# Alarm disc brake lock for motorcycles

**Who and why**
- For riders who park in the street. Thieves roll a bike away or lift it into a van.
- The lock blocks the front wheel at its brake disc and sounds a siren when the bike is moved.

**Use**
- Locks with one hand and no key, with a push of 30 N at most. Opens with a key; two keys supplied.
- The alarm goes on with locking and off with unlocking.
- Still locks when the cells are flat. The owner can change them.

**Fit**
- Brake discs up to 6 mm thick, with vent holes from 7 mm whose centres lie up to 50 mm in from the rim.
- Jacket pocket: 100 x 40 x 80 mm at most, locked or open, without keys. Mass about 300 g.

**Attack**
- 1,500 N from the wheel on whatever crosses the disc, without lasting damage.
- 1,000 N prying the disc gap open, applied where the disc is crossed.
- 1 N m on a wrong key.
- Whatever crosses the disc has a skin of 55 HRC or more, against hacksaws.
- Cannot be taken apart with ordinary hand tools while locked.

**Siren**
- 100 dB at 1 m.

**Environment**
- Outdoors all year, -10 to +50 °C, rain and road spray. No water may stand inside.

**Business**
- 100,000 a year. Factory cost aim: 9 euros with keys and cells.
- We make small locks. Assembly is by hand at a bench, with no fitting or adjusting of parts.
- Our tools for plastic parts have no side movements.

## Design

**Crossing the disc**

Something must cross a gap for a 6 mm disc, go through a 7 mm hole and be held on both sides. I choose a round pin of 6.4 mm and a slot 6.6 mm wide at its narrowest. The slot ends 59.8 mm behind the pin's axis, which leaves room for a hole 50 mm in from the rim.

The stroke follows: 4.8 mm of pin in the lower jaw, 6.6 mm of slot and 0.6 mm of clearance when open make 12 mm. The jaw's hole is blind with a 3 mm floor, so nobody can punch the pin back from below.

With 1,500 N at mid-slot and the pin borne at the middle of each hole, the span is about 11.1 mm. The moment is 1,500 x 11.1 / 4 = 4,160 N mm. Over a section modulus of 25.7 mm³ that is 162 MPa, easy for steel.

Prying is harder on the body. 1,000 N at the pin acts about 57 mm from the jaw's root, where the section modulus is about 306 mm³: 186 MPa. Zinc casting alloy yields near 220 MPa, aluminium casting alloy near 160 MPa. Aluminium would need a thicker jaw, though it could come much closer to 300 g. Zinc casts faster and its dies last longer, so the cost aim decides for zinc, and I leave the mass to the buyer. Steel cut from the solid would be stronger but is out of reach at 9 euros.

**Where the key goes**

The key cylinder can stand beside the pin or on top of it. Beside it, the pin needs its own spring and guide: a 12 mm spring and a 2.5 mm wall make a 90 mm lock 104.5 mm long, over the limit. So the cylinder sits on the pin and the thumb pushes both down. The price is height, 59 mm locked and 71 mm open, which the pocket allows.

The barrel is 20.8 mm across in a 21 mm bore. The pin's 15.8 mm head closes it from below. A soft dowel and a hardened guide stud, both 2.5 mm, go through the barrel's wall into blind holes in that head. The stud runs in a slot in the tower's back, whose ends stop the stroke.

Locking without a key calls for a spring latch; a deadbolt would need the key each time. A sintered steel bolt in a slot of the pin's head shoots 1.7 mm past the bore into a recess in the tower's thick rear corner. Its top and the recess's roof are flat, so the return spring cannot cam it out. A peg 2.8 mm off the core's axis draws it back 2.4 mm over 60 degrees. The peg's pocket in the bolt is long enough for the bolt to move without the key.

For the core I compare pin tumblers with turning discs. A 12 mm plug in this barrel leaves 4.4 mm of wall, too little for driver pins and springs. Seven blanked brass discs fit inside the barrel and are cheap. Four cut angles on the five inner discs give at most 1,024 codes. A needle roller blocks the core until all notches line up. Bowed spring spacers between the discs brake them and take up the scatter of the stack, so nobody has to select shims.

**A siren above a slot**

The alarm lies on the deck behind the tower, under a cover. Six LR44 cells give 9 V in a row 32.4 mm long. A 9 V block is 26.5 mm wide and the cover is 24.8 mm wide inside; widening it would add zinc, and on edge on the alarm's roof, where the cells lie, the block would stand higher than the tower.

The guide stud stands out behind the tower and presses a sealed switch in the last 2.25 mm of the stroke. Locking can therefore arm the alarm with no further moving part, once the board has its circuit.

The 20 mm piezo closes a chamber cored in the deck, with two 4 mm ports in the slot's roof, where a hand cannot easily cover them. With 25 mm² of port, 990 mm³ of air and an effective port length of 6.1 mm, the chamber resonates near 3.5 kHz.

An outside battery door would be handier, but a thief could silence the alarm through it. The cells stay under the cover. Its four screws can be reached on some wheels, so the cover has a slotted catch round the stud. Locked, the stud lets it rise only 0.9 mm. Open, the stud stands 12 mm higher, and the cover lifts and slides back off it.

I seal only the electronics, with glue and an EPDM pad that stays soft in the cold. A gasket keeps spray from the long seam, and drains at the front and rear of the deck let out most of the rest when the lock hangs nose or rear down.

**Making 100,000**

Body, cover and core carrier are zinc die castings. The body's die needs three slides. Its jaw has three narrow grooves, so that it freezes soundly and keeps broad ribs. The bore, pin holes and latch recess are cut in one set-up, so that barrel and pin share an axis. The barrel is moulded from 17-4PH stainless steel powder and sintered; its seat for the pin's head and its cross holes are cut before it is aged hard, and its outside is ground after. In steel the dowel and the stud need only a light press. The pin is headed from 16MnCr5 wire, slotted, drilled, case-hardened, ground and plated. Discs and spacers are blanked, so their webs stay wider than the strip is thick. The ABS base, box and lid draw straight.

Screws, dowels, needle, inserts, cells, switch and piezo are bought. All five socket screws are M2.5 x 10.

The core is stacked first and slid into the barrel. Bolt, bolt spring and pin follow, then the soft dowel; the cylinder now holds together and can be tried with its key. It goes into the body over the return spring, and the stud is pressed in from behind. Then come gasket, alarm module (hooked in by two toes and held by one screw), cells, lid and cover.

**Verdicts**

- Size: met, 90 x 35.2 mm, 59 mm high locked and 71 mm open.
- Mass: missed, about 430 g by estimate. The specification keeps the wanted figure. Question to the buyer: is 430 g acceptable, and more if the deck has to grow, or is aluminium worth its cost?
- Disc fit: met; about 6.5 mm of slot remains after powder coating.
- Push: the return spring gives 15 N; with bolt and switch I estimate 20 N. To be tested.
- 1,500 N: to be tested. The pin is ample, but I estimate that a zinc barrel beside its head would start to yield near 1,070 N. So the barrel is hardened steel, moulded from powder and not cut from the solid: being stiffer than zinc it can draw up to 210 / 85 times the load, so it has to yield above 220 x 1,500 / 1,070 x 210 / 85 = 762 MPa. Aged 17-4PH yields near 1,000 MPa. It costs more than zinc.
- 1,000 N prying: missed by estimate, and still to be tested. The jaw holds on paper with little margin, but the notch at the slot's 1.5 mm end corners is not in that sum and has to be worked out. The deck alone would yield near 340 N and relies on the screwed cover. Whether cover and screws carry the other 660 N has to be worked out first; if not, the deck must grow by up to 7.2 x (√(1,000 / 340) - 1) = 5.1 mm, which adds mass and as much height; the pocket leaves 9 mm.
- Wrong key, 1 N m: to be tested. The needle takes 137 N and bears at the very edge of the carrier's slit; one disc tab presses the carrier's window with about 125 MPa.
- Hardness: to be tested. I specify 58 HRC, which case-hardened 16MnCr5 normally reaches at the skin. To be measured before release.
- Taking apart while locked: the catch blocks the cover, but its ledge is zinc. To be tested.
- Siren: missed by estimate, at best about 93 dB at 1 m, and only with a driver that steps up the 9 V. It drops off resonance when the disc reaches more than 40 mm behind the pin and covers the ports. It needs a sounder at least 7 dB louder, which the button cells must be shown to feed, and ports that no disc covers; their size has to be worked out and may widen the lock.
- Weather and temperature: to be tested.
- No standing water: missed so far. The jaw's blind hole keeps water when the bike leans to the jaw's side, the pockets in the tower's back keep some when the nose hangs down, and the sound chamber and the cover don't empty when a side hangs down. All need further drains, the jaw's too fine for a punch.
- Locking with flat cells, two keys: met. Automatic arming: missed so far; the stud works the switch, but the board's circuit and motion sensor are still to be designed. Changing cells takes six screws and an unlocked lock.
- Bench assembly and straight-drawing plastic tools: met.
- Cost: not costed, so the 9 euros are not shown; the parts and labour have to be priced before release. Zinc castings, blanked discs and one socket-screw size serve it; the steel barrel and the louder sounder work against it.

Two weaknesses stay open. A sharp blow can still throw a spring latch: the blow it withstands has to be worked out and tried with a hammer, and if that is too little, the bolt needs a stiffer spring or a block. The core also needs its grease, because a dry needle cams in badly; how long the grease lasts in rain is to be tested.

The model that follows still lacks the louder sounder, its ports, the further drains, the board's circuit and motion sensor, and whatever the deck turns out to need; they, the open tests and the buyer's answer on mass all come before its release.

design.py (build123d, millimetres) builds the pieces and their assembly, and ends with product, the parts list, where each made piece names the folder of its shop programs. Its other words: bodies: what moves as one, the first standing still; joins: how the copies of a body hold; joints: a tree, each at 0 in the pose drawn; after: joints that move first; holds_by: the pair that keeps a setting, or hand, or load; stops: copies that meet at the end of a range; followers: pushed along until they touch; springs: their two ends; cables: drawn only; order: each copy with the way it comes from, and how far; show: about six seconds of the product at work; beside: lies by the product; yearly: how many are made in a year; spec: the ratings, loads, sizes and flows of such a product; turn: leaves its place by turning; aside: pushed off its place meanwhile. Part 1 of 2:

FILE: design.py
"""Alarm disc brake lock, locked. The origin lies on the pin's axis, under the jaw."""
from functools import cache
from math import acos, atan, cos, degrees, radians, sin, tan

from build123d import *


# Outside
LENGTH, WIDTH, HEIGHT, EDGE_R = 90, 28, 59, 1.2
REAR = LENGTH - WIDTH / 2
RIDGE, KNEE, HEEL, TIPTOE, CREASE_R = (41, HEIGHT), (64.5, 48), (67.5, 0), (-4, 0), 3
JAW_R, JAW_TAPER_END = 8.5, 58
SLOT_W, SLOT_Z, SLOT_END, FLARE_X, FLARE_ANGLE = 6.6, 12.5, 60, -6, 8
DECK, SEAM_X, SEAM_R, SEAM_GAP = 23, 12.5, 5.5, 0.3
BOSS_X, BOSS_Y, BOSS_R, DOME_Z = 26.5, 10.3, 7.3, 35.2
BORE_D, PIN_HOLE_D, KEY_RECESS_D = 21, 6.5, 10

# Inside of body and cover
PARTING, DRAFT, CORE_DRAFT, WALL = 15.5, 0.6, 1, 1.6
TOWER_FLOOR, BORE_END, BORE_STOCK, JAW_FLOOR = 20, 31.3, 0.3, 3
TOWER_POCKET_Y, TOWER_POCKET_W, RIB_Y, RIB_W = 6.4, 5.8, 10.85, 2.5
RECESS_Y, RECESS_D, RECESS_H = 5.3, 14, 5.5
DRAIN_X, DRAIN_D, REAR_DRAIN_X, REAR_DRAIN_L = 15.7, 2, 70.9, 5
DECK_POCKETS = [(DRAIN_X, 3.8, 16), (29, 14.5, 18)]  # x, length, width
GROOVE_START, GROOVE_END, GROOVE_W, GROOVE_H = (8, 4.5), (57, 7.2), 2.2, 4.5
BRIDGE_X, BRIDGE_L, BRIDGE_W, BRIDGE_SILL = 67.75, 9.5, 23.2, 7
CATCH_Z, CATCH_T, CATCH_W, CATCH_PLAY = 31, 2.3, 9.5, 0.4
GASKET_X, GASKET_L, GASKET_W, GASKET_T, GASKET_Z = 47, 56, 26.4, 1.5, DECK - 1
CHAMBER_X, CHAMBER_D, CHAMBER_Z, PORT_D, PORT_PITCH = 47, 17, 18.5, 4, 9  # near 3.5 kHz with the slot empty
SIDE_SCREWS = [(BOSS_X, side * 14) for side in (-1, 1)]
REAR_SCREWS = [(69, side * 7.2) for side in (-1, 1)]
COVER_SCREWS = SIDE_SCREWS + REAR_SCREWS
EAR_X, EAR_D, SCREW_SEAT, LAND_L, LAND_W, WASHER_T = 66.5, 7, 19.5, 9.8, 19.6, 0.5
SCREW_D, SCREW_L, THREAD_PITCH, SCREW_HOLE_D, COUNTERBORE_D = 2.5, 10, 0.45, 2.9, 5.5  # ISO 4762 M2.5, ISO 273, DIN 974
TAP_DRILL, TAP_DEPTH, DRILL_DEPTH, DRILL_POINT, CORED_DEPTH = SCREW_D - THREAD_PITCH, 7.5, 8.2, 0.6, 5

# Disc core and key; angles count from +x and the key turns clockwise
CODE, CODE_STEP, KEY_TURN, CORE_TURN = (0, 2, 1, 3, 1, 2, 0), 20, 90, 60  # the five inner cuts differ from lock to lock
DISC_D, DISC_T, GUARD_T, END_PLAY, TAB_R, TAB_ANGLE = 12, 1, 2, 0.3, 7.3, 25
SPACER_T, SPACER_H, SPACER_R = 0.15, 0.4, 3
SPACER_RISE = degrees(atan(2 * (SPACER_H - SPACER_T) / DISC_D))
PITCH = DISC_T + SPACER_H
WINDOW = KEY_TURN + TAB_ANGLE
WINDOW_START, WINDOW_DRAFT = 270 - WINDOW / 2, 1.2
SIDEBAR_D, SIDEBAR_L, SIDEBAR_Y, SIDEBAR_DROP, GROOVE_FLANK = 2.5, 9.8, 7.3, 1.25, 50
CARRIER_D, CARRIER_FLOOR, FACE_T, TIP_SEAT = 15, 2.3, 1.5, 1
SLIT_W, SLIT_H, SLIT_UP, SLIT_Y = SIDEBAR_D + 0.2, SIDEBAR_L + 0.2, CARRIER_FLOOR - 0.5, 4.7
CARRIER_H = CARRIER_FLOOR + len(CODE) * PITCH + GUARD_T - END_PLAY
CARRIER_Z = HEIGHT - FACE_T - END_PLAY - CARRIER_H
STACK_Z = CARRIER_Z + CARRIER_FLOOR
PEG_D, PEG_H, PEG_R = 3.5, 2, 2.8
BLADE_W, BLADE_T, BLADE_L, BOW_W, BOW_L, RING_Z, HEAD_T, CUT_W, TIP_BEVEL = 6, 2.5, 19, 19, 17, 30, 4.5, 1.8, 0.8
KEY_CUTS = [(TIP_SEAT + i * PITCH + DISC_T / 2, cut * CODE_STEP) for i, cut in enumerate(CODE) if cut]  # from the tip, angle

# Barrel, pin and latch; they and the core are filled with lithium grease
STROKE, OVERTRAVEL = 12, 0.5
BARREL_D, BARREL_CORE_D, SEAT_D, SEAT_H, LUG_H = BORE_D - 0.2, 15.5, 16, 11, GUARD_T - 0.2
BARREL_Z = CARRIER_Z - SEAT_H
BARREL_H = HEIGHT - BARREL_Z
PIN_D, PIN_L, HEAD_D = PIN_HOLE_D - 0.1, 28, SEAT_D - 0.2
STUD_D, STUD_L, STUD_UP, STUD_TIP, RETAINER_L = 2.5, 16, 3.4, 2.2, 8
STUD_Z, STUD_HOLE_D, HEAD_HOLE_D, HEAD_HOLE_END = BARREL_Z + STUD_UP, STUD_D - 0.005, STUD_D + 0.1, STUD_TIP + 0.15
BOLT_W, BOLT_T, BOLT_TAIL, BOLT_FORK, BOLT_SHOULDER, NOSE_W, SPRING_SEAT_Y = 9.5, 4, -0.85, 3, 6, 7, -9.1
BOLT_TURN = -40  # from +y; the bolt shoots into the tower's thick rear corner
BOLT_SLOT_W, BOLT_SLOT_H = BOLT_W + 0.2, BOLT_T + 0.2
BOLT_Z = CARRIER_Z - BOLT_SLOT_H
RECESS_Z = BOLT_Z + BOLT_T + 0.1
BOLT_THROW = PEG_R * sin(radians(CORE_TURN))
BOLT_WAY = Vector(0, 1).rotate(Axis.Z, BOLT_TURN)
RETURN_SPRING = dict(wire=0.9, outer=12, active_coils=7, free_length=37.5, fitted_length=BARREL_Z - TOWER_FLOOR)
BOLT_SPRING = dict(wire=0.5, outer=3.8, active_coils=7, free_length=11, fitted_length=BOLT_TAIL - SPRING_SEAT_Y)  # it reseats a knocked bolt
SPRING_SEAT_W = BOLT_SPRING["outer"] + 0.4

# Alarm module
CASE_X, CASE_L, CASE_W, CASE_R, CASE_WALL, CASE_RIB_PITCH = 37.9, 49.2, 21.8, 4, 1.2, 17
BASE_H, BASE_RELIEF, BOARD_T, BOX_H, STEP_H, EAR_T, TOE_Y, TOE_T = 3, 0.4, 1.2, 7.5, 4.6, 2, 7.6, 3
BOARD_Z = DECK + BASE_H
BOARD_TOP, ROOF_Z = BOARD_Z + BOARD_T, BOARD_Z + BOX_H
SWITCH_X, SWITCH_W, SWITCH_L, SWITCH_H, BUTTON_D, BUTTON_PRESSED, BUTTON_TRAVEL = 17.9, 5.3, 8.3, 6.5, 2.4, 2.25, 3
CELLS, CELL_D, CELL_H, CELL_X = 6, 11.6, 5.4, 40.7  # IEC LR44 (5.0 to 5.4 high), in series
WELL_L, WELL_W, WELL_H, WELL_WALL = 36.2, CELL_D + 0.3, 5, 1.8
CELL_Z, LID_Z, LID_T, PAD_T, PAD_SQUEEZE = ROOF_Z + CELL_D / 2, ROOF_Z + WELL_H, 2.5, 1.5, 0.5
LID_SCREW_D, LID_SCREW_L, LID_SCREW_PITCH, LID_HOLE_D, INSERT_D, INSERT_L = 1.6, 6, 18.4, 1.9, 2.6, 4  # ISO 7045 M1.6 in heat-set inserts
LID_BOSS_D, LID_PILOT_L = 2 * INSERT_D, INSERT_L + 2
LID_SCREWS = [(0, side * LID_SCREW_PITCH / 2) for side in (-1, 1)]
CONTACT_T, CONTACT_W, CONTACT_H, TAIL_W, TAIL_L = 0.3, 6, 15.5, 1, 2.2
DIMPLE_D, DIMPLE_H, DIMPLE_UP = 2, 0.4, CELL_Z - BOARD_TOP
CONTACT_X = (WELL_L - CONTACT_T) / 2
PLUS_X = CELL_X - WELL_L / 2 + CONTACT_T + DIMPLE_H
CELL_SPRING = dict(wire=0.4, outer=5.5, active_coils=3, free_length=7.8, fitted_length=WELL_L - 2 * CONTACT_T - DIMPLE_H - CELLS * CELL_H)
PIEZO_D, PIEZO_T, LEAD_LOOP_X = 20, 0.2, 32
BOARD_HOLES = {"J1": [(CELL_X - CONTACT_X, 0, 1.3)], "J2": [(CELL_X + CONTACT_X, 0, 1.3)],  # x, y, diameter
               "J3": [(CHAMBER_X + 4, y, 0.9) for y in (-6.5, -3.5)], "SW1": [(SWITCH_X, y, 0.9) for y in (-2.5, 2.5)]}

UP, DOWN = (Align.CENTER, Align.CENTER, Align.MIN), (Align.CENTER, Align.CENTER, Align.MAX)


def lean(height, angle=DRAFT):
    return height * tan(radians(angle))


def nearest(shapes, *points):
    return [shapes.sort_by_distance(point)[0] for point in points]


def core(plan, mouth, floor, draft, radius=0.6):
    """A drafted pocket from the height of its mouth to that of its floor, with the floor's edge rounded."""
    with BuildPart() as pocket:
        extrude(Pos(Z=mouth) * plan, amount=abs(floor - mouth), dir=(0, 0, floor - mouth), taper=draft)
        fillet(pocket.edges().filter_by_position(Axis.Z, floor - 0.01, floor + 0.01), radius)
    return pocket.part


# Body and cover
@cache
def side_view():
    with BuildSketch() as side:
        with BuildLine():
            Polyline(HEEL, TIPTOE, (-WIDTH, WIDTH / 2), (-WIDTH, HEIGHT), RIDGE, KNEE)
            back = Line((REAR, PARTING), (REAR - lean(DECK - PARTING), DECK))
            TangentArc(back @ 1, KNEE, tangent=back % 1)
            TangentArc(back @ 0, HEEL, tangent=(-lean(1), -1))
        make_face()
        fillet(nearest(side.vertices(), RIDGE, KNEE, HEEL, TIPTOE), CREASE_R)
    return side.sketch


def drafted_half(plan, height):
    """The side view, cut from a plan that narrows away from the parting."""
    with BuildPart() as half:
        extrude(Pos(Z=PARTING) * plan, amount=height, taper=DRAFT)
        extrude(Plane.XZ * side_view(), amount=WIDTH, both=True, mode=Mode.INTERSECT)
        fillet([edge for edge in half.edges(Select.NEW) if abs(edge.center().Z - PARTING) > 0.01], EDGE_R)
    return half.part


@cache
def outer_form():
    """Body and cover as one; the grain of their skin is the powder coat's."""
    corner = Vector(JAW_TAPER_END, WIDTH / 2)
    tip = (corner.normalized() * JAW_R).rotate(Axis.Z, degrees(acos(JAW_R / corner.length)))
    with BuildSketch() as tower:
        Circle(WIDTH / 2)
        Rectangle(LENGTH, WIDTH, align=(Align.MIN, Align.CENTER))
    with BuildSketch() as jaw:
        with BuildLine():
            Polyline((LENGTH, 0), (LENGTH, WIDTH / 2), corner, tip)
            RadiusArc(tip, (-JAW_R, 0), -JAW_R)
            mirror(about=Plane.XZ)
        make_face()
        fillet(nearest(jaw.vertices(), corner, (corner.X, -corner.Y)), 10)
    with BuildPart() as boss:
        with BuildSketch(Plane.XZ) as half:
            top = DOME_Z - PARTING
            Polygon((0, 0), (BOSS_R, 0), (BOSS_R - lean(top), top), (0, top), align=None)
            fillet(nearest(half.vertices(), (BOSS_R, top)), BOSS_R - 0.2)
        revolve()
    with BuildPart() as form:
        add([drafted_half(tower.sketch, HEIGHT), drafted_half(jaw.sketch, -PARTING - 1)])
        with Locations((BOSS_X, -BOSS_Y, PARTING), (BOSS_X, BOSS_Y, PARTING)):
            add(boss.part)
    return form.part


def hood(gap=0, radius=SEAM_R):
    """All that lies behind and above the seam."""
    foot = (SEAM_X + gap + lean(HEIGHT - DECK), DECK)
    with BuildPart() as part:
        with BuildSketch(Plane.XZ) as seam:
            Polygon(foot, (2 * LENGTH, DECK), (2 * LENGTH, 2 * HEIGHT), (SEAM_X + gap - lean(HEIGHT), 2 * HEIGHT), align=None)
            fillet(nearest(seam.vertices(), foot), radius)
        extrude(amount=2 * WIDTH, both=True)
    return part.part


def slot_half():
    """The slot for the brake disc, from the middle toward -y; its mouth flares under the tower."""
    reach = LENGTH / 2
    half, end = SLOT_W / 2 + lean(reach, CORE_DRAFT), SLOT_END + lean(reach - WIDTH / 2, CORE_DRAFT)
    with BuildPart() as part:
        with BuildSketch(Plane.XZ.offset(reach)) as slot, Locations((0, SLOT_Z)):
            Polygon((-WIDTH, -half), (end, -half), (end, half), (FLARE_X, half), (-WIDTH, half + lean(WIDTH + FLARE_X, FLARE_ANGLE)), align=None)
            fillet(slot.vertices().group_by(Axis.X)[-1], 1.5)
        extrude(amount=-reach, taper=CORE_DRAFT)  # it widens outward so that the slides draw
    return part.part


def stud_slot(x, depth, play=0):
    with BuildPart() as part:  # the room that the stud sweeps; in the tower's back its ends stop the cylinder
        with BuildSketch(Plane.YZ.offset(x)), Locations((0, STUD_Z + (STROKE - OVERTRAVEL) / 2)):
            SlotOverall(STROKE + OVERTRAVEL + STUD_D + 2 * play, STUD_D + 0.25 + play, rotation=90)
        extrude(amount=depth)
    return part.part


def tower_slot():
    return stud_slot(SEAM_X + 1, -4.2)


def catch_slot():
    return stud_slot(SEAM_X, CATCH_T + 0.5, CATCH_PLAY)


def pin_core():
    with BuildPart() as part, Locations((0, 0, TOWER_FLOOR)):  # the pin's holes are cored small
        Cone(PIN_HOLE_D / 2 - 0.7, PIN_HOLE_D / 2 - 0.35, TOWER_FLOOR - JAW_FLOOR - BORE_STOCK, align=DOWN)
    return part.part


def tower_pockets():
    with BuildPart() as part:  # they core the tower's corners except round the latch, and the lowest pair takes the module's toes
        with BuildSketch(Plane.YZ.offset(SEAM_X + 0.5)):
            for z0, z1 in ((BOARD_Z - 0.7, BOARD_Z + TOE_T + 0.05), (BOARD_Z + TOE_T + 1.7, RECESS_Z - RECESS_H - 1.5),
                           (RECESS_Z + 3, HEIGHT - 4)):
                with Locations((-TOWER_POCKET_Y, z0), (TOWER_POCKET_Y, z0)):
                    RectangleRounded(TOWER_POCKET_W, z1 - z0, 0.4, align=(Align.CENTER, Align.MIN))
        extrude(amount=-3.7, taper=CORE_DRAFT)
        Cylinder(BORE_D / 2 + 1.8, HEIGHT, align=UP, mode=Mode.SUBTRACT)
    return part.part


def between_gussets():
    with BuildPart() as part:  # the seam's round corner is only as thick as the cover's wall
        with BuildSketch(Plane.XY.offset(DECK + 2 * SEAM_R)):
            Rectangle(2 * BOSS_X, WIDTH - 2 * WALL - 0.8)
        extrude(amount=-3 * SEAM_R, taper=CORE_DRAFT)
        add(hood(radius=0.4), mode=Mode.INTERSECT)
    return part.part


def screw_land(play=0):
    with BuildSketch() as land, Locations((EAR_X + (LAND_L - EAR_D) / 2, 0)):  # the three rear screws clamp against this land instead of the foam
        RectangleRounded(LAND_L + 2 * play, LAND_W + 2 * play, 2.5 + play)
    return land.sketch


def body_cores():
    with BuildSketch() as bore:
        Circle(BORE_D / 2 - BORE_STOCK)
    with BuildSketch() as deck:  # sound chamber and coring
        with Locations((CHAMBER_X, 0)):
            Circle(CHAMBER_D / 2)
        for x, length, width in DECK_POCKETS:
            with Locations((x, 0)):
                RectangleRounded(length, width, 1.5)
    with BuildSketch() as jaw:  # three narrow grooves let the jaw freeze soundly, and leave it broad ribs against prying
        for side in (-1, 0, 1):
            start, end = [Vector(x, side * y) for x, y in (GROOVE_START, GROOVE_END)]
            SlotCenterPoint((start + end) / 2, end, GROOVE_W)
    with BuildSketch() as bridge, Locations((BRIDGE_X, 0)):  # the rear screws go up through it
        RectangleRounded(BRIDGE_L, BRIDGE_W, 2.5)
    with BuildSketch() as sill, Locations((BRIDGE_X + BRIDGE_L / 2, 0)):  # it blunts the pocket's rear wall where that leaves the heel
        RectangleRounded(2 * BRIDGE_L, BRIDGE_W, 2.5)
    with BuildSketch() as screw_boss, Locations((EAR_X - SCREW_D, 0)):  # for the module's screw
        SlotCenterToCenter(2 * SCREW_D, 6.5)
    return [core(bore.sketch, HEIGHT, TOWER_FLOOR, CORE_DRAFT, 1.5), core(deck.sketch, DECK, CHAMBER_Z, 3), core(jaw.sketch, 0, GROOVE_H, 2.5),
            core(bridge.sketch, 0, SCREW_SEAT, CORE_DRAFT) - core(screw_boss.sketch, SCREW_SEAT + 1, DECK - DRILL_DEPTH - 2.5, 2),
            core(sill.sketch, 0, BRIDGE_SILL, CORE_DRAFT), pin_core()]


@cache
def body_casting():
    with BuildPart() as body:
        add(outer_form())
        for room in (hood(), between_gussets(), slot_half(), slot_half().mirror(Plane.XZ), tower_slot(), *body_cores()):
            add(room, mode=Mode.SUBTRACT)
        with BuildSketch(Plane.XY.offset(DECK)), Locations((SEAM_X, -RIB_Y), (SEAM_X, RIB_Y)):  # ribs behind the seam locate the cover
            Rectangle(3.4, RIB_W)
        extrude(amount=HEIGHT - DECK - 3, taper=CORE_DRAFT)
        add(tower_pockets(), mode=Mode.SUBTRACT)
        with BuildSketch(Plane.XY.offset(DECK)):  # the gasket's bed
            with Locations((GASKET_X, 0)):
                RectangleRounded(GASKET_L, GASKET_W, 1)
            add(screw_land(), mode=Mode.SUBTRACT)
        extrude(amount=GASKET_Z - DECK, mode=Mode.SUBTRACT)
        with Locations((CHAMBER_X, 0, CHAMBER_Z)), GridLocations(PORT_PITCH, 0, 2, 1):  # sound ports in the slot's roof
            Cylinder(PORT_D / 2, CHAMBER_Z - SLOT_Z, align=DOWN, mode=Mode.SUBTRACT)
        with Locations((DRAIN_X, 0, CHAMBER_Z)):  # drains the cover when the lock hangs nose down
            Cylinder(DRAIN_D / 2, CHAMBER_Z - SLOT_Z, align=DOWN, mode=Mode.SUBTRACT)
        with BuildSketch(Plane.XY.offset(DECK)), Locations((REAR_DRAIN_X, 0)):  # drains it through the bridge when the rear hangs down
            SlotOverall(REAR_DRAIN_L, DRAIN_D, rotation=90)
        extrude(amount=SCREW_SEAT - DECK - 0.5, taper=CORE_DRAFT, mode=Mode.SUBTRACT)
        with Locations((0, 0, DECK)), Locations(*COVER_SCREWS):  # screw holes
            Cone(SCREW_HOLE_D / 2 - 0.05, SCREW_HOLE_D / 2 + 0.1, DECK - SCREW_SEAT + 0.5, align=DOWN, mode=Mode.SUBTRACT)
        with Locations((0, 0, HEIGHT)):  # lead-in for the barrel
            Cone(BORE_D / 2 - 0.5, BORE_D / 2 + 0.3, 0.8, align=DOWN, mode=Mode.SUBTRACT)
    return body.part


def tapped_hole():
    with BuildPart() as hole:  # M2.5, blind, down from z = 0
        with BuildSketch(Plane.XZ):
            Polygon((0, 0), (0, -DRILL_DEPTH - DRILL_POINT), (TAP_DRILL / 2, -DRILL_DEPTH), (TAP_DRILL / 2, -TAP_DEPTH),
                    (SCREW_D / 2, -TAP_DEPTH), (SCREW_D / 2, 0), align=None)
        revolve()
    return hole.part


def make_body():
    with BuildPart() as body:
        add(body_casting())
        with Locations((0, 0, BORE_END)):
            Cylinder(BORE_D / 2, HEIGHT, align=UP, mode=Mode.SUBTRACT)
        with Locations((0, 0, JAW_FLOOR)):  # blind, so that no punch reaches the pin's tip
            Cylinder(PIN_HOLE_D / 2, TOWER_FLOOR - JAW_FLOOR, align=UP, mode=Mode.SUBTRACT)
        with Locations(BOLT_WAY * RECESS_Y + (0, 0, RECESS_Z)):  # the bolt's recess
            Cylinder(RECESS_D / 2, RECESS_H, align=DOWN, mode=Mode.SUBTRACT)
        with Locations((0, 0, SCREW_SEAT)), Locations(*SIDE_SCREWS):  # counterbores in the slot's roof
            Cylinder(COUNTERBORE_D / 2, SCREW_SEAT - SLOT_Z, align=DOWN, mode=Mode.SUBTRACT)
        with Locations((EAR_X, 0, DECK)):
            add(tapped_hole(), mode=Mode.SUBTRACT)
    return body.part


@cache
def cover_room():
    with BuildPart() as room:  # the cover's inside; its four screw bosses run up to the roof
        with BuildSketch(Plane.XY.offset(DECK)), Locations((SEAM_X - 2, 0)):
            Rectangle(LENGTH, WIDTH - 2 * WALL, align=(Align.MIN, Align.CENTER))
        extrude(amount=HEIGHT, taper=CORE_DRAFT)
        with BuildSketch(Plane.XZ):
            offset(side_view(), -WALL)
        extrude(amount=WIDTH, both=True, mode=Mode.INTERSECT)
        fillet([edge for edge in room.edges(Select.NEW) if abs(edge.center().Y) > 1], 0.8)
        with Locations((0, 0, DECK)), Locations(*SIDE_SCREWS):
            Cone(2.6, 2.6 + lean(HEIGHT - DECK), HEIGHT - DECK, align=UP, mode=Mode.SUBTRACT)
        x, y = REAR_SCREWS[1]
        with BuildSketch(Plane.XY.offset(HEIGHT)), Locations((x + 5, y + 5), (x + 5, -y - 5)):
            RectangleRounded(16.8, 16.8, 3.4)
        extrude(amount=DECK - HEIGHT, taper=CORE_DRAFT, mode=Mode.SUBTRACT)
        with BuildSketch(Plane.XY.offset(HEIGHT)), Locations((SEAM_X, 0)):  # the catch, which hangs from the roof behind the tower
            RectangleRounded(2 * (CATCH_T + lean(HEIGHT - CATCH_Z)), CATCH_W, 1)
        extrude(amount=CATCH_Z - HEIGHT, taper=DRAFT, mode=Mode.SUBTRACT)
        with Locations((0, 0, DECK)), Locations(*COVER_SCREWS):  # the screw holes are cored small
            Cone(TAP_DRILL / 2 - 0.15, TAP_DRILL / 2 - 0.35, CORED_DEPTH, align=UP)
    return room.part


@cache
def cover_casting():
    with BuildPart() as cover:
        add(outer_form())
        add(hood(SEAM_GAP), mode=Mode.INTERSECT)
        add(cover_room(), mode=Mode.SUBTRACT)
        add(catch_slot(), mode=Mode.SUBTRACT)  # locked, the stud holds the catch down; open, the cover lifts and slides back off the stud
    return cover.part


def make_cover():
    with BuildPart() as cover:
        add(cover_casting())
        with Locations(*[Location((x, y, DECK), (180, 0, 0)) for x, y in COVER_SCREWS]):
            add(tapped_hole(), mode=Mode.SUBTRACT)
    return cover.part

def make_gasket():
    with BuildPart() as gasket:  # closed-cell EPDM, squeezed by a third; it closes the sound chamber and keeps spray from the long seam
        with BuildSketch():
            with Locations((GASKET_X, 0)):
                RectangleRounded(GASKET_L - 0.2, GASKET_W - 0.2, 1)
            add(screw_land(0.2), mode=Mode.SUBTRACT)
            for d, places in ((CHAMBER_D, [(CHAMBER_X, 0)]), (SCREW_HOLE_D, SIDE_SCREWS)):
                with Locations(*places):
                    Circle(d / 2, mode=Mode.SUBTRACT)
        extrude(amount=GASKET_T)
    return gasket.part


# Cylinder and keys
def sector(radius, start, angle):
    with BuildSketch() as pie:
        with BuildLine():
            arc = CenterArc((0, 0), radius, start, angle)
            Polyline(arc @ 1, (0, 0), arc @ 0)
        make_face()
    return pie.sketch

def vee(y, way, play=0, flank=45):
    """A seat for the sidebar at y, with flanks that cam it out; it deepens along way."""
    r = SIDEBAR_D / 2 + play
    flat = lean(r, flank / 2) + 0.05
    mouth = flat + lean(2, 90 - flank)
    with BuildSketch() as seat:
        Polygon(*[(way * x, y + way * d) for x, d in ((flat, r), (-flat, r), (-mouth, r - 2), (mouth, r - 2))], align=None)
    return seat.sketch


@cache
def bolt_room():
    with BuildPart() as room:  # in the barrel, a slot for the bolt's nose and a flat-bottomed groove that seats its spring
        with BuildSketch(Plane.XY.rotated((0, 0, BOLT_TURN))):
            Rectangle(NOSE_W + 0.2 + 2 * lean(SEAT_H), BARREL_D, align=(Align.CENTER, Align.MIN))
            with Locations((0, SPRING_SEAT_Y - lean(SEAT_H))):
                RectangleRounded(SPRING_SEAT_W + 2 * lean(SEAT_H), SEAT_D, 0.4, align=(Align.CENTER, Align.MIN))
        extrude(amount=SEAT_H, taper=DRAFT)
    return room.part


@cache
def barrel_casting():
    depth = BARREL_H - FACE_T
    with BuildSketch() as hollow:  # with the sidebar's groove
        Circle(BARREL_CORE_D / 2)
        add(vee(SIDEBAR_Y, 1, lean(depth - FACE_T), GROOVE_FLANK))
    with BuildPart() as barrel:
        Cylinder(BARREL_D / 2, BARREL_H, align=UP)
        fillet(barrel.edges().sort_by(Axis.Z)[-1], 0.4)
        chamfer(barrel.edges().sort_by(Axis.Z)[0], 0.4)
        add(core(hollow.sketch, 0, depth, DRAFT, 0.3), mode=Mode.SUBTRACT)
        with BuildSketch(Plane.XY.offset(depth)):  # a lug in the carrier's window stops it both ways
            add(sector(SEAT_D / 2, WINDOW_START - WINDOW_DRAFT + 0.1, WINDOW - CORE_TURN + 2 * WINDOW_DRAFT - 0.2))
            Circle(DISC_D / 2 + 0.2, mode=Mode.SUBTRACT)
        extrude(amount=-LUG_H, taper=CORE_DRAFT)
        add(bolt_room(), mode=Mode.SUBTRACT)
        with Locations((0, 0, BARREL_H)):
            CounterSinkHole(KEY_RECESS_D / 2 - 1, KEY_RECESS_D / 2, FACE_T, 90)
    return barrel.part


def make_barrel():
    with BuildPart() as barrel:
        add(barrel_casting())
        Cylinder(SEAT_D / 2, SEAT_H, align=UP, mode=Mode.SUBTRACT)  # seat for the pin's head
        with Locations(Plane.YZ), Locations((0, STUD_UP)):  # the retainer is pressed into one end and the stud into the other
            Cylinder(STUD_HOLE_D / 2, BORE_D, mode=Mode.SUBTRACT)
    return barrel.part


def make_locking_pin():
    with BuildPart() as pin:
        Cylinder(PIN_D / 2, PIN_L, align=DOWN)
        Cylinder(HEAD_D / 2, SEAT_H, align=UP)  # its head closes the barrel
        fillet(pin.edges().filter_by(GeomType.CIRCLE).filter_by_position(Axis.Z, 0, SEAT_H), 0.5)
        fillet(pin.edges().sort_by(Axis.Z)[0], 1)
        with Locations((0, 0, SEAT_H)):  # the bolt's guide
            Box(BOLT_SLOT_W, SEAT_D, BOLT_SLOT_H, align=DOWN, mode=Mode.SUBTRACT)
        with Locations((0, 0, STUD_UP)), PolarLocations(HEAD_HOLE_END, 2, -BOLT_TURN), Locations(Rot(Y=90)):  # blind holes for stud and retainer
            Cylinder(HEAD_HOLE_D / 2, HEAD_D, align=UP, mode=Mode.SUBTRACT)
            Cone(0, HEAD_HOLE_D / 2, 0.3 * HEAD_HOLE_D, align=DOWN, mode=Mode.SUBTRACT)
    return pin.part


def make_guide_stud():
    return make_rod(STUD_D, STUD_L)  # pressed in with retaining compound until it bottoms in the pin's head; it stops the stroke, holds the cover and works the switch


def make_latch_bolt():
    with BuildPart() as bolt:  # open, its nose rides on the bore, so it meets no edge on the way to its recess
        with BuildSketch() as plan:
            with Locations((0, RECESS_Y)):
                Circle(RECESS_D / 2 - 0.1)
            Rectangle(NOSE_W, WIDTH, mode=Mode.INTERSECT)
            with Locations((0, BOLT_SHOULDER)):
                Rectangle(BOLT_W, BOLT_SHOULDER - BOLT_TAIL + BOLT_FORK, align=(Align.CENTER, Align.MAX))
            with Locations((0, BOLT_TAIL)):  # the spring's seat
                Rectangle(SPRING_SEAT_W, BOLT_FORK + 1, align=(Align.CENTER, Align.MAX), mode=Mode.SUBTRACT)
            fillet(plan.vertices(), 0.3)
        extrude(amount=BOLT_T)
        with BuildSketch(Plane.XY.offset(BOLT_T)), Locations((PEG_R * cos(radians(CORE_TURN)) - PEG_D / 2 - 0.3, BOLT_THROW - PEG_D / 2)):
            RectangleRounded(BOLT_W, PEG_D + BOLT_THROW + 0.2, 0.8, align=(Align.MIN, Align.MIN))  # the peg's pocket is long enough to lock without the key
        extrude(amount=-PEG_H - 0.1, mode=Mode.SUBTRACT)
    return bolt.part


def make_disc_carrier():
    wall = CARRIER_H - CARRIER_FLOOR
    with BuildPart() as carrier:  # a window for the tabs, a slit for the sidebar, and the peg that draws the bolt
        Cone(CARRIER_D / 2, CARRIER_D / 2 - lean(CARRIER_H), CARRIER_H, align=UP)
        with BuildSketch(Plane.XY.offset(CARRIER_H)):
            add(sector(CARRIER_D, WINDOW_START - WINDOW_DRAFT, WINDOW + 2 * WINDOW_DRAFT))
        extrude(amount=-wall, taper=DRAFT, mode=Mode.SUBTRACT)
        with Locations((0, 0, CARRIER_FLOOR)):
            Cone(DISC_D / 2 + 0.05, DISC_D / 2 + 0.05 + lean(wall), wall, align=UP, mode=Mode.SUBTRACT)
            Cone(BLADE_W / 2 + 0.3, BLADE_W / 2 + 0.6, TIP_SEAT, align=DOWN, mode=Mode.SUBTRACT)  # the key's bevelled tip goes past the last disc
        with Locations((0, SLIT_Y, SLIT_UP)):
            Box(SLIT_W, CARRIER_D, SLIT_H, align=(Align.CENTER, Align.MIN, Align.MIN), mode=Mode.SUBTRACT)
        with PolarLocations(PEG_R, 1, CORE_TURN + BOLT_TURN):
            Cylinder(PEG_D / 2, PEG_H, align=DOWN)
        fillet(carrier.edges().filter_by_position(Axis.Z, -0.01, 0.01).sort_by(SortBy.LENGTH)[0], 0.3)
    return carrier.part


def keyhole():
    with BuildSketch() as hole:
        RectangleRounded(BLADE_W + 0.7, BLADE_T + 0.2, 0.3)
        Circle(BLADE_W / 2 + 0.35, mode=Mode.INTERSECT)
        Circle(BLADE_T / 2 + 0.3)
    return hole.sketch


def disc_turn(cut):
    return KEY_TURN - cut * CODE_STEP


def make_code_disc(cut):
    with BuildPart() as disc:  # its notch meets the sidebar after the turn that its cut of the key gives it
        with BuildSketch() as plan:
            Circle(DISC_D / 2)
            add(sector(TAB_R, WINDOW_START + KEY_TURN, TAB_ANGLE))
            add(vee(SIDEBAR_Y - SIDEBAR_DROP, -1), rotation=disc_turn(cut), mode=Mode.SUBTRACT)
            fillet(plan.vertices(), 0.3)
            add(keyhole(), mode=Mode.SUBTRACT)
        extrude(amount=DISC_T)
    return disc.part


def spacer_plan():
    with BuildSketch() as plan:  # its tab fills the carrier's window
        Circle(DISC_D / 2)
        add(sector(TAB_R, WINDOW_START + 0.5, WINDOW - 1))
        add(vee(SIDEBAR_Y - SIDEBAR_DROP, -1, 0.2), mode=Mode.SUBTRACT)
        fillet(plan.vertices(), 0.3)
        Circle(BLADE_W / 2 + 0.5, mode=Mode.SUBTRACT)
    return plan.sketch


def make_spacer():
    with BuildPart() as spacer:  # a bowed spring washer: it brakes its discs and takes up the scatter of the stack
        with BuildSketch(Plane.XZ):
            with BuildLine():
                FilletPolyline(*[(x, SPACER_T / 2 + lean(abs(x), SPACER_RISE)) for x in (-TAB_R, 0, TAB_R)], radius=SPACER_R + SPACER_T / 2)
            trace(line_width=SPACER_T)
        extrude(amount=DISC_D, both=True)
        extrude(spacer_plan(), amount=1, both=True, mode=Mode.INTERSECT)
    return spacer.part


def make_anti_drill_disc():
    with BuildPart() as disc:  # it spins under the barrel's face
        with BuildSketch():
            Circle(DISC_D / 2)
            add(keyhole(), mode=Mode.SUBTRACT)
        extrude(amount=GUARD_T)
    return disc.part


def key_outline():
    with BuildSketch() as outline:
        Rectangle(BLADE_W, BLADE_L + 1, align=(Align.CENTER, Align.MIN))
        with Locations((0, BLADE_L)):
            RectangleRounded(BOW_W, BOW_L, 4, align=(Align.CENTER, Align.MIN))
        fillet(nearest(outline.vertices(), *[(side * BLADE_W / 2, y) for side in (-1, 1) for y in (0, BLADE_L)]), 0.5)
        with Locations((0, RING_Z)):
            Circle(3.25, mode=Mode.SUBTRACT)
    return outline.sketch


def key_blank():
    with BuildPart() as blank:
        extrude(Plane.XZ * key_outline(), amount=BLADE_T / 2, both=True)
    return blank.part


def make_key():
    with BuildPart() as key:  # its tip bottoms on the carrier; a cut lets it turn by that angle before it takes the disc along
        add(key_blank())
        with BuildSketch():  # the bevel turns a stray disc into line
            Rectangle(BLADE_W - 2 * TIP_BEVEL, BLADE_T - 2 * TIP_BEVEL)
        extrude(amount=BLADE_L + BOW_L + 1, taper=-45, mode=Mode.INTERSECT)
        for z, angle in KEY_CUTS:
            with Locations((0, 0, z)), PolarLocations(BLADE_T, 2, 90 + angle):
                Box(BLADE_T, 2 * BLADE_W, CUT_W, mode=Mode.SUBTRACT)
    return key.part


def key_head_form():
    with BuildPart() as head:
        with BuildSketch(Plane.XZ):
            with Locations((0, BLADE_L + BOW_L / 2)):
                RectangleRounded(BOW_W + 3, BOW_L + 3, 5.5)
            with Locations((0, RING_Z)):
                Circle(2, mode=Mode.SUBTRACT)
        extrude(amount=HEAD_T / 2, both=True)
        fillet(head.faces().filter_by(Axis.Y).edges(), 1)
    return head.part


def make_key_head():
    with BuildPart() as head:  # moulded over the bow and through its ring hole
        add(key_head_form())
        add(key_blank(), mode=Mode.SUBTRACT)
    return head.part


# Alarm module
def case_plan(inset=0):
    with BuildSketch() as plan, Locations((CASE_X, 0)):
        RectangleRounded(CASE_L - 2 * inset, CASE_W - 2 * inset, CASE_R - inset)
    return plan.sketch


def ear():
    with BuildSketch() as plan, Locations((EAR_X, 0)):
        Circle(EAR_D / 2)
        Rectangle(EAR_X - CASE_X - CASE_L / 2 + 0.5, EAR_D, align=(Align.MAX, Align.CENTER))
        Circle(SCREW_HOLE_D / 2, mode=Mode.SUBTRACT)
    return plan.sketch


def make_module_base():
    with BuildPart() as base:  # the board lies on its rim, and the piezo is glued into its underside
        with BuildSketch():
            add([case_plan(), ear()])
        extrude(amount=BASE_H)
        add(core(case_plan(1.9), BASE_H, BASE_H / 2, 3, 0.4), mode=Mode.SUBTRACT)
        with Locations((CHAMBER_X, 0)):
            Cylinder(CHAMBER_D / 2, BASE_H, align=UP, mode=Mode.SUBTRACT)
            Cylinder(PIEZO_D / 2 + 0.1, PIEZO_T, align=UP, mode=Mode.SUBTRACT)
        with Locations((GASKET_X - GASKET_L / 2, 0)):  # its front clears the deck, so the gasket holds the toes up in their pockets
            Box(CASE_L, WIDTH, BASE_RELIEF, align=(Align.MAX, Align.CENTER, Align.MIN), mode=Mode.SUBTRACT)
    return base.part


def step(inset=0):
    with BuildPart() as part, Locations((SWITCH_X - SWITCH_W / 2 - 0.1 + inset, 0, STEP_H - inset)):  # the box's front ducks under the cover's catch
        Box(CASE_L, WIDTH, BOX_H, align=(Align.MAX, Align.CENTER, Align.MIN))
    return part.part


def box_room():
    with BuildPart() as room:  # under the box's roof; six ribs hold the board down, and the lid's bosses hang into it
        add(core(case_plan(CASE_WALL), 0, BOX_H - CASE_WALL, DRAFT, 0.3))
        add(step(CASE_WALL), mode=Mode.SUBTRACT)
        with BuildSketch(Plane.XY.offset(BOX_H)), Locations((CELL_X, 0)), GridLocations(CASE_RIB_PITCH, CASE_W - 2.2, 3, 2):
            Rectangle(1.1, 2)
        extrude(amount=BOARD_T - BOX_H, taper=DRAFT, mode=Mode.SUBTRACT)
        with BuildSketch(Plane.XY.offset(BOX_H)), Locations((CELL_X, 0)), Locations(*LID_SCREWS):
            Circle(LID_BOSS_D / 2)
        extrude(amount=WELL_H - LID_PILOT_L - 1, taper=DRAFT, mode=Mode.SUBTRACT)
    return room.part


def make_battery_box():
    rim = Plane.XY.offset(BOX_H + WELL_H)
    with BuildPart() as box:  # it roofs the board; two toes and an ear hold the module
        extrude(case_plan(), amount=BOX_H, taper=DRAFT)
        add(step(), mode=Mode.SUBTRACT)
        extrude(ear(), amount=EAR_T)
        with BuildSketch(), Locations((SEAM_X + 0.6, 0)), GridLocations(0, 2 * TOE_Y, 1, 2):
            Rectangle(4.4, 2.4)
        extrude(amount=TOE_T)
        with BuildSketch(), Locations((CELL_X, 0)), Locations(*LID_SCREWS):
            Circle(LID_BOSS_D / 2 + lean(BOX_H))
        extrude(amount=BOX_H + WELL_H, taper=DRAFT)
        with BuildSketch(Plane.XY.offset(BOX_H)), Locations((CELL_X, 0)):  # the well ends below the cells' middle, so that fingers can grip them
            RectangleRounded(WELL_L + 2 * WELL_WALL, WELL_W + 2 * WELL_WALL, 2)
        extrude(amount=WELL_H, taper=DRAFT)
        with BuildSketch(rim), Locations((CELL_X, 0)):
            RectangleRounded(WELL_L + 2 * lean(WELL_H), WELL_W + 2 * lean(WELL_H), 0.7)
        extrude(amount=-WELL_H, taper=DRAFT, mode=Mode.SUBTRACT)
        with BuildSketch(rim), Locations((CELL_X, 0)), Locations(*LID_SCREWS):
            Circle(INSERT_D / 2)
        extrude(amount=-LID_PILOT_L, taper=DRAFT, mode=Mode.SUBTRACT)
        add(box_room(), mode=Mode.SUBTRACT)
        with BuildSketch(Plane.XY.offset(BOX_H)):  # for the contacts and the switch, which is glued in all round
            with Locations((CELL_X, 0)), GridLocations(WELL_L - 1, 0, 2, 1):
                Rectangle(1, CONTACT_W + 0.3)
            with Locations((SWITCH_X, 0)):
                Rectangle(SWITCH_W + 0.2, SWITCH_L + 0.2)
        extrude(amount=STEP_H - CASE_WALL - BOX_H, mode=Mode.SUBTRACT)
    return box.part


def rim_plan(margin):
    with BuildSketch() as plan:
        RectangleRounded(WELL_L + 2 * margin, WELL_W + 2 * margin, margin + 0.5)
    return plan.sketch


def make_lid_pad():
    with BuildPart() as pad:  # a frame of closed-cell EPDM on the whole width of the well's rim
        with BuildSketch():
            add(rim_plan(WELL_WALL))
            add(rim_plan(0.1), mode=Mode.SUBTRACT)
        extrude(amount=PAD_T)
    return pad.part


def arch(wall):
    with BuildPart() as part:  # over the cells, from the top of the pad
        with BuildSketch(Plane.XY.offset(PAD_T - PAD_SQUEEZE)):
            Rectangle(WELL_L + 0.6 + 2 * wall, WIDTH)
        extrude(amount=CELL_D, taper=CORE_DRAFT)
        with Locations((0, 0, CELL_Z - LID_Z)):
            Cylinder(WELL_W / 2 + 0.1 + wall, 2 * WELL_L, rotation=(0, 90, 0), mode=Mode.INTERSECT)
    return part.part


def lid_room():
    return extrude(rim_plan(WELL_WALL + 0.05), amount=PAD_T - PAD_SQUEEZE) + arch(0)


def make_battery_lid():
    room, roof = lid_room(), arch(CASE_WALL)
    with BuildPart() as lid:  # its ears bottom on the bosses with the pad squeezed by a third, and its arch keeps it flat
        with BuildSketch():
            add(rim_plan(WELL_WALL + 1))
            SlotCenterToCenter(LID_SCREW_PITCH, LID_BOSS_D, rotation=90)
            with Locations(*LID_SCREWS):
                Circle(LID_HOLE_D / 2, mode=Mode.SUBTRACT)
        extrude(amount=LID_T)
        add(roof)
        add(room, mode=Mode.SUBTRACT)
    return lid.part


def contact_outline():
    with BuildSketch() as outline:
        Rectangle(CONTACT_H, CONTACT_W, align=(Align.MIN, Align.CENTER))
        Rectangle(TAIL_L, TAIL_W, align=(Align.MAX, Align.CENTER))
        fillet(outline.vertices(), 0.2)
        with Locations((CONTACT_W / 2, 0)):  # for the die's pilot
            Circle(1, mode=Mode.SUBTRACT)
    return outline.sketch


def make_contact():
    with BuildPart() as contact:  # soldered in the board and backed by the well; its dimple meets the first cell, or centres the spring
        extrude(contact_outline(), amount=CONTACT_T)
        for z, mode in ((CONTACT_T, Mode.ADD), (0, Mode.SUBTRACT)):
            with Locations((DIMPLE_UP, 0, z)):
                Cone(DIMPLE_D / 2 + DIMPLE_H, DIMPLE_D / 2, DIMPLE_H, align=UP, mode=mode)
    return contact.part


def board_outline():
    return case_plan(CASE_WALL + 0.2)


def make_board():
    with BuildPart() as board:  # holes for the contacts, the switch and the piezo's leads
        extrude(board_outline(), amount=BOARD_T)
        for x, y, d in sum(BOARD_HOLES.values(), []):
            with Locations((x, y)):
                Hole(d / 2)
    return board.part


# Springs and bought parts
def make_spring(spring):
    with BuildPart() as coil:
        Cylinder(spring["outer"] / 2, spring["fitted_length"], align=UP)
        Hole(spring["outer"] / 2 - spring["wire"])
    return coil.part


def make_switch():
    with BuildPart() as switch:
        Box(SWITCH_W, SWITCH_L, SWITCH_H, align=UP)
        with Locations((0, 0, SWITCH_H)):
            Hole(BUTTON_D / 2 + 0.03, BUTTON_TRAVEL + 1)
        with Locations(*[(0, y) for _, y, _ in BOARD_HOLES["SW1"]]):
            Cylinder(0.3, TAIL_L, align=DOWN)
    return switch.part


def make_button():
    with BuildPart() as button:
        Cylinder(BUTTON_D / 2, STUD_Z - STUD_D / 2 - BOARD_TOP - SWITCH_H + BUTTON_PRESSED + 1, align=DOWN)
    return button.part


def make_piezo():
    with BuildPart() as piezo:
        Cylinder(PIEZO_D / 2, PIEZO_T, align=UP)
        Cylinder(7, 2 * PIEZO_T, align=UP)
    return piezo.part


def make_cell():
    with BuildPart() as cell:  # the can is plus, the cap minus
        Cylinder(CELL_D / 2, CELL_H - 0.6, align=UP)
        fillet(cell.edges().filter_by(GeomType.CIRCLE), 0.5)
        Cylinder(4.25, CELL_H, align=UP)
        fillet(cell.edges().sort_by(Axis.Z)[-1], 0.5)
    return cell.part


def make_rod(d, length):
    with BuildPart() as rod:
        Cylinder(d / 2, length, align=UP)
        chamfer(rod.edges().filter_by(GeomType.CIRCLE), d / 10)
    return rod.part


def make_cap_screw():
    with BuildPart() as screw:
        Cylinder(SCREW_D / 2, SCREW_L, align=DOWN)
        Cylinder(2.25, SCREW_D, align=UP)
        with BuildSketch(Plane.XY.offset(SCREW_D)):
            RegularPolygon(1, 6, major_radius=False)
        extrude(amount=-1.4, mode=Mode.SUBTRACT)
    return screw.part


def make_washer():
    with BuildPart() as washer:
        Cylinder(3, WASHER_T, align=UP)
        Hole(1.35)
    return washer.part


def make_lid_screw():
    with BuildPart() as screw:
        with BuildSketch(Plane.XZ):
            Polygon((0, 0), (1.6, 0), (1.6, 0.6), (1, 1.3), (0, 1.3), align=None)
        revolve()
        Cylinder(LID_SCREW_D / 2, LID_SCREW_L, align=DOWN)
    return screw.part


def make_insert():
    with BuildPart() as insert:
        Cylinder(INSERT_D / 2, INSERT_L, align=DOWN)
        Hole(LID_SCREW_D / 2)
    return insert.part


def level(i):
    """The underside of disc i."""
    return STACK_Z + i * PITCH


def discs(kind):
    return [Pos(Z=level(i)) * make_code_disc(kind) for i, cut in enumerate(CODE) if cut == kind]


KEY_PLACES = [Pos(x, 32, HEAD_T / 2) * Rot(Z=turn) * Rot(X=90) for x, turn in ((36.5, 270), (38, 90))]

if __name__ == "__main__":
    cap_screw, lid_screw, spacer, cell = make_cap_screw(), make_lid_screw(), make_spacer(), make_cell()
    contact, key, key_head = make_contact(), make_key(), make_key_head()
    assembly = Compound(children=[
        make_body(),  # Body-1
        make_cover(),  # Cover-1
        *[Location((x, y, SCREW_SEAT), (180, 0, 0)) * cap_screw for x, y in COVER_SCREWS],  # Cover screw
        Pos(Z=GASKET_Z) * make_gasket(),  # Gasket-1
        Pos(Z=BARREL_Z) * make_barrel(),  # Barrel-1
        Pos(Z=BARREL_Z) * Rot(Z=BOLT_TURN) * make_locking_pin(),  # Locking pin-1
        Location((-STUD_TIP, 0, STUD_Z), (0, -90, 0)) * make_rod(STUD_D, RETAINER_L),  # Pin retainer-1
        Location((STUD_TIP, 0, STUD_Z), (0, 90, 0)) * make_guide_stud(),  # Guide stud-1
        Pos(Z=TOWER_FLOOR) * make_spring(RETURN_SPRING),  # Return spring-1
        Pos(Z=BOLT_Z) * Rot(Z=BOLT_TURN) * make_latch_bolt(),  # Latch bolt-1
        Rot(Z=BOLT_TURN) * Location((0, BOLT_TAIL, BOLT_Z + BOLT_T / 2), (90, 0, 0)) * make_spring(BOLT_SPRING),  # Bolt spring-1
        Pos(Z=CARRIER_Z) * make_disc_carrier(),  # Disc carrier-1
        *discs(0),  # Code disc A
        *discs(1),  # Code disc B
        *discs(2),  # Code disc C
        *discs(3),  # Code disc D
        *[Pos(Z=level(i) + DISC_T) * spacer for i in range(len(CODE))],  # Spacer
        Pos(Z=level(len(CODE))) * make_anti_drill_disc(),  # Anti-drill disc-1
        Pos(0, SIDEBAR_Y, CARRIER_Z + SLIT_UP + (SLIT_H - SIDEBAR_L) / 2) * make_rod(SIDEBAR_D, SIDEBAR_L),  # Sidebar-1
        Pos(Z=DECK) * make_module_base(),  # Module base-1
        Pos(CHAMBER_X, 0, DECK) * make_piezo(),  # Piezo-1
        Pos(Z=BOARD_Z) * make_board(),  # Circuit board-1
        Pos(SWITCH_X, 0, BOARD_TOP) * make_switch(),  # Arming switch-1
        Pos(SWITCH_X, 0, STUD_Z - STUD_D / 2) * make_button(),  # Switch button-1
        Pos(Z=BOARD_Z) * make_battery_box(),  # Battery box-1
        *[Pos(CELL_X + x, y, LID_Z) * make_insert() for x, y in LID_SCREWS],  # Lid insert
        *[Pos(CELL_X, 0, BOARD_TOP) * Rot(Z=turn) * Location((WELL_L / 2, 0, 0), (0, -90, 0)) * contact for turn in (180, 0)],  # Contact
        *[Location((PLUS_X + i * CELL_H, 0, CELL_Z), (0, 90, 0)) * cell for i in range(CELLS)],  # Cell
        Location((PLUS_X + CELLS * CELL_H, 0, CELL_Z), (0, 90, 0)) * make_spring(CELL_SPRING),  # Cell spring-1
        Pos(CELL_X, 0, LID_Z - PAD_SQUEEZE) * make_lid_pad(),  # Lid pad-1
        Pos(CELL_X, 0, LID_Z) * make_battery_lid(),  # Battery lid-1
        *[Pos(CELL_X + x, y, LID_Z + LID_T) * lid_screw for x, y in LID_SCREWS],  # Lid screw
        Pos(EAR_X, 0, BOARD_Z + EAR_T) * make_washer(),  # Washer-1
        Pos(EAR_X, 0, BOARD_Z + EAR_T + WASHER_T) * cap_screw,  # Module screw-1
        *[place * key for place in KEY_PLACES],  # Key
        *[place * key_head for place in KEY_PLACES],  # Key head
    ])


def made(folder, material, finish, **more):
    return {"folder": folder, "material": material, "finish": finish, **more}


def put(way, travel, *copies):
    return [{"put": [copy], "from": way, "travel": travel} for copy in copies]


def along_bolt(y, z):
    return [*BOLT_WAY * y + (0, 0, z)]


def lead(colour, layers, x, y):
    """From the piezo's brass or ceramic to its hole in the board, in a loop that lets it be soldered before the base is glued on."""
    z, start = BOARD_Z - BASE_H / 4, 2 * CHAMBER_X - x
    way = [([start, -y, DECK + layers * PIEZO_T], Z), ([start - 3, -y, z], [-1, 0, 0]), ([LEAD_LOOP_X + y, 0, z], [0, -1, 0]),
           ([start - 3, y, z], X), ([x - 2, y, z], X), ([x, y, BOARD_Z], Z)]
    return {"d": 0.7, "finish": f"{colour} rubber", "through": [["frame", *point] for point in way]}


X, Y, Z, BELOW = [1, 0, 0], [0, 1, 0], [0, 0, 1], [0, 0, -1]
DISCS = [f"Code disc {'ABCD'[cut]}-{CODE[:i + 1].count(cut)}" for i, cut in enumerate(CODE)]
SPACERS = [f"Spacer-{i + 1}" for i in range(len(CODE))]
AXIS = {"type": "hinge", "at": [0, 0, STACK_Z], "axis": Z}
ALIGNED = {f"disc {i + 1}": -disc_turn(cut) for i, cut in enumerate(CODE)} | {"keyway": -KEY_TURN}  # where the key's quarter turn leaves the discs
FREED = ALIGNED | {"sidebar": -SIDEBAR_DROP}
OPEN = dict.fromkeys(["Barrel-1", "Locking pin-1", "Pin retainer-1", "Guide stud-1", "Disc carrier-1", *DISCS, *SPACERS, "Anti-drill disc-1",
                      "Sidebar-1", "Bolt spring-1"], [0, 0, STROKE]) | {"Latch bolt-1": along_bolt(-BOLT_THROW, STROKE)}
SWITCH = "sealed momentary plunger switch 8.3 x 5.3 x 6.5, IP67, 3 mm travel, closes after 0.8 mm, 12 V 0.1 A"
POWDER = "#29292c paint"  # textured black powder coat
CAP_SCREW = {"bought": "ISO4762 M2.5x10", "finish": "zinc steel"}  # with a nylon locking patch against road shake

product = {
    "name": "Alarm disc brake lock",
    "yearly": 100000,
    "pieces": {
        "Body": made("body", "zinc", POWDER),
        "Cover": made("cover", "zinc", POWDER),
        "Gasket": made("gasket", "foam", "black rubber"),
        "Barrel": made("barrel", "stainless steel 17-4PH", "stainless steel"),  # moulded from powder and aged hard
        "Locking pin": made("locking_pin", "case-hardening steel 16MnCr5", "nickel"),
        "Return spring": made("return_spring", "stainless steel 304", "stainless steel"),
        "Latch bolt": made("latch_bolt", "sintered steel", "zinc steel"),
        "Bolt spring": made("bolt_spring", "stainless steel 304", "stainless steel"),
        "Disc carrier": made("disc_carrier", "zinc", "zinc"),
        **{f"Code disc {kind}": made(f"code_disc_{kind.lower()}", "brass C260", "brass") for kind in "ABCD"},
        "Spacer": made("spacer", "stainless spring steel 301", "stainless steel", flexible=True),
        "Anti-drill disc": made("anti_drill_disc", "stainless steel 420", "stainless steel"),
        "Key": made("key", "brass C260", "nickel"),
        "Key head": made("key_head", "ABS", "black plastic"),
        "Module base": made("module_base", "ABS", "black plastic"),
        "Battery box": made("battery_box", "ABS", "black plastic"),
        "Battery lid": made("battery_lid", "ABS", "black plastic"),
        "Lid pad": made("lid_pad", "foam", "black rubber"),
        "Contact": made("contact", "brass C260", "nickel"),
        "Cell spring": made("cell_spring", "stainless steel 304", "nickel"),
        "Circuit board": made("circuit_board", "FR4", "green plastic"),
        "Cover screw": CAP_SCREW,
        "Module screw": CAP_SCREW,
        "Pin retainer": {"bought": "ISO2338 2.5x8"},
        "Guide stud": {"bought": "hardened stainless dowel pin ISO 8734 C1 2.5 x 16", "material": "stainless steel 420", "finish": "stainless steel"},
        "Washer": {"bought": "ISO7089 M2.5"},
        "Lid screw": {"bought": "ISO7045 M1.6x6"},
        "Lid insert": {"bought": "INSERT M1.6x4"},
        "Sidebar": {"bought": "hardened stainless needle roller DIN 5402 2.5 x 9.8", "material": "stainless steel 420", "finish": "stainless steel"},
        "Cell": {"bought": "alkaline button cell LR44 1.5 V", "material": "steel", "finish": "nickel", "grams": 2},
        "Piezo": {"bought": "piezo sounder diaphragm 20 mm 3.6 kHz with leads", "material": "brass", "finish": "brass", "grams": 0.7},
        "Arming switch": {"bought": SWITCH, "material": "PA6", "finish": "black plastic", "grams": 0.4},
        "Switch button": {"bought": SWITCH, "material": "acetal (POM)", "finish": "blue plastic", "grams": 0.1},
    },
    "bodies": {
        "frame": ["Body-1"],
        "cylinder": ["Barrel-1", "Locking pin-1", "Pin retainer-1", "Guide stud-1"],
        "carrier": ["Disc carrier-1", *SPACERS],
        **{f"disc {i + 1}": [disc] for i, disc in enumerate(DISCS)},
        "keyway": ["Anti-drill disc-1"], "sidebar": ["Sidebar-1"], "bolt": ["Latch bolt-1"], "button": ["Switch button-1"],
    },
    "joins": [
        ["Guide stud-1", "Barrel-1", "press"], ["Pin retainer-1", "Barrel-1", "press"],
        *[[f"Lid insert-{n}", "Battery box-1", "press"] for n in (1, 2)],
        ["Piezo-1", "Module base-1", "glue"], ["Module base-1", "Battery box-1", "glue"], ["Arming switch-1", "Battery box-1", "glue"],
        ["Cell spring-1", "Contact-2", "solder"],
        *[[copy, "Circuit board-1", "solder"] for copy in ("Contact-1", "Contact-2", "Arming switch-1")],
        *[[f"Key head-{n}", f"Key-{n}", "overmould"] for n in (1, 2)],
    ],
    "joints": [
        {"name": "lift", "type": "slide", "on": "frame", "moves": "cylinder", "at": [0, 0, STUD_Z], "axis": Z,
         "range": [-OVERTRAVEL, STROKE], "after": FREED | {"core": -CORE_TURN}, "holds_by": ["Latch bolt-1", "Body-1"]},
        # the key, which is in no joint, drives the discs, and the end discs' tabs drive the core
        {"name": "core", "on": "cylinder", "moves": "carrier", **AXIS, "range": [-CORE_TURN, 0], "after": FREED},
        *[{"name": f"disc {i + 1}", "on": "carrier", "moves": f"disc {i + 1}", **AXIS, "range": [-KEY_TURN, 0], "holds_by": [SPACERS[i], disc]}
          for i, disc in enumerate(DISCS)],
        {"name": "keyway", "on": "carrier", "moves": "keyway", **AXIS, "holds_by": [SPACERS[-1], "Anti-drill disc-1"]},
        {"name": "sidebar", "type": "slide", "on": "carrier", "moves": "sidebar", "at": [0, SIDEBAR_Y, STACK_Z], "axis": Y,
         "range": [-SIDEBAR_DROP, 0], "after": ALIGNED},
        {"name": "bolt", "type": "slide", "on": "cylinder", "moves": "bolt", "at": [0, 0, BOLT_Z], "axis": along_bolt(1, 0), "range": [-BOLT_THROW, 0]},
        {"name": "button", "type": "slide", "on": "frame", "moves": "button", "at": [SWITCH_X, 0, BOARD_TOP + SWITCH_H], "axis": Z,
         "range": [BUTTON_PRESSED - BUTTON_TRAVEL, BUTTON_PRESSED]},
    ],
    "stops": [
        *[{"joint": "lift", "at": at, "between": ["Guide stud-1", "Body-1"]} for at in (-OVERTRAVEL, STROKE)],
        *[{"joint": "core", "at": at, "between": ["Disc carrier-1", "Barrel-1"]} for at in (-CORE_TURN, 0)],
        *[{"joint": f"disc {i + 1}", "at": at, "between": [disc, "Disc carrier-1"]} for i, disc in enumerate(DISCS) for at in (-KEY_TURN, 0)],
    ],
    "followers": [
        {"joint": "bolt", "between": ["Latch bolt-1", "Disc carrier-1", "Body-1"], "toward": 1},
        {"joint": "button", "between": ["Switch button-1", "Guide stud-1"], "toward": 1},
    ],
    "springs": [
        {"copy": "Return spring-1", "from": ["frame", [0, 0, TOWER_FLOOR]], "to": ["cylinder", [0, 0, BARREL_Z]]},
        {"copy": "Bolt spring-1", "from": ["bolt", along_bolt(BOLT_TAIL, BOLT_Z + BOLT_T / 2)],
         "to": ["cylinder", along_bolt(SPRING_SEAT_Y, BOLT_Z + BOLT_T / 2)]},
    ],
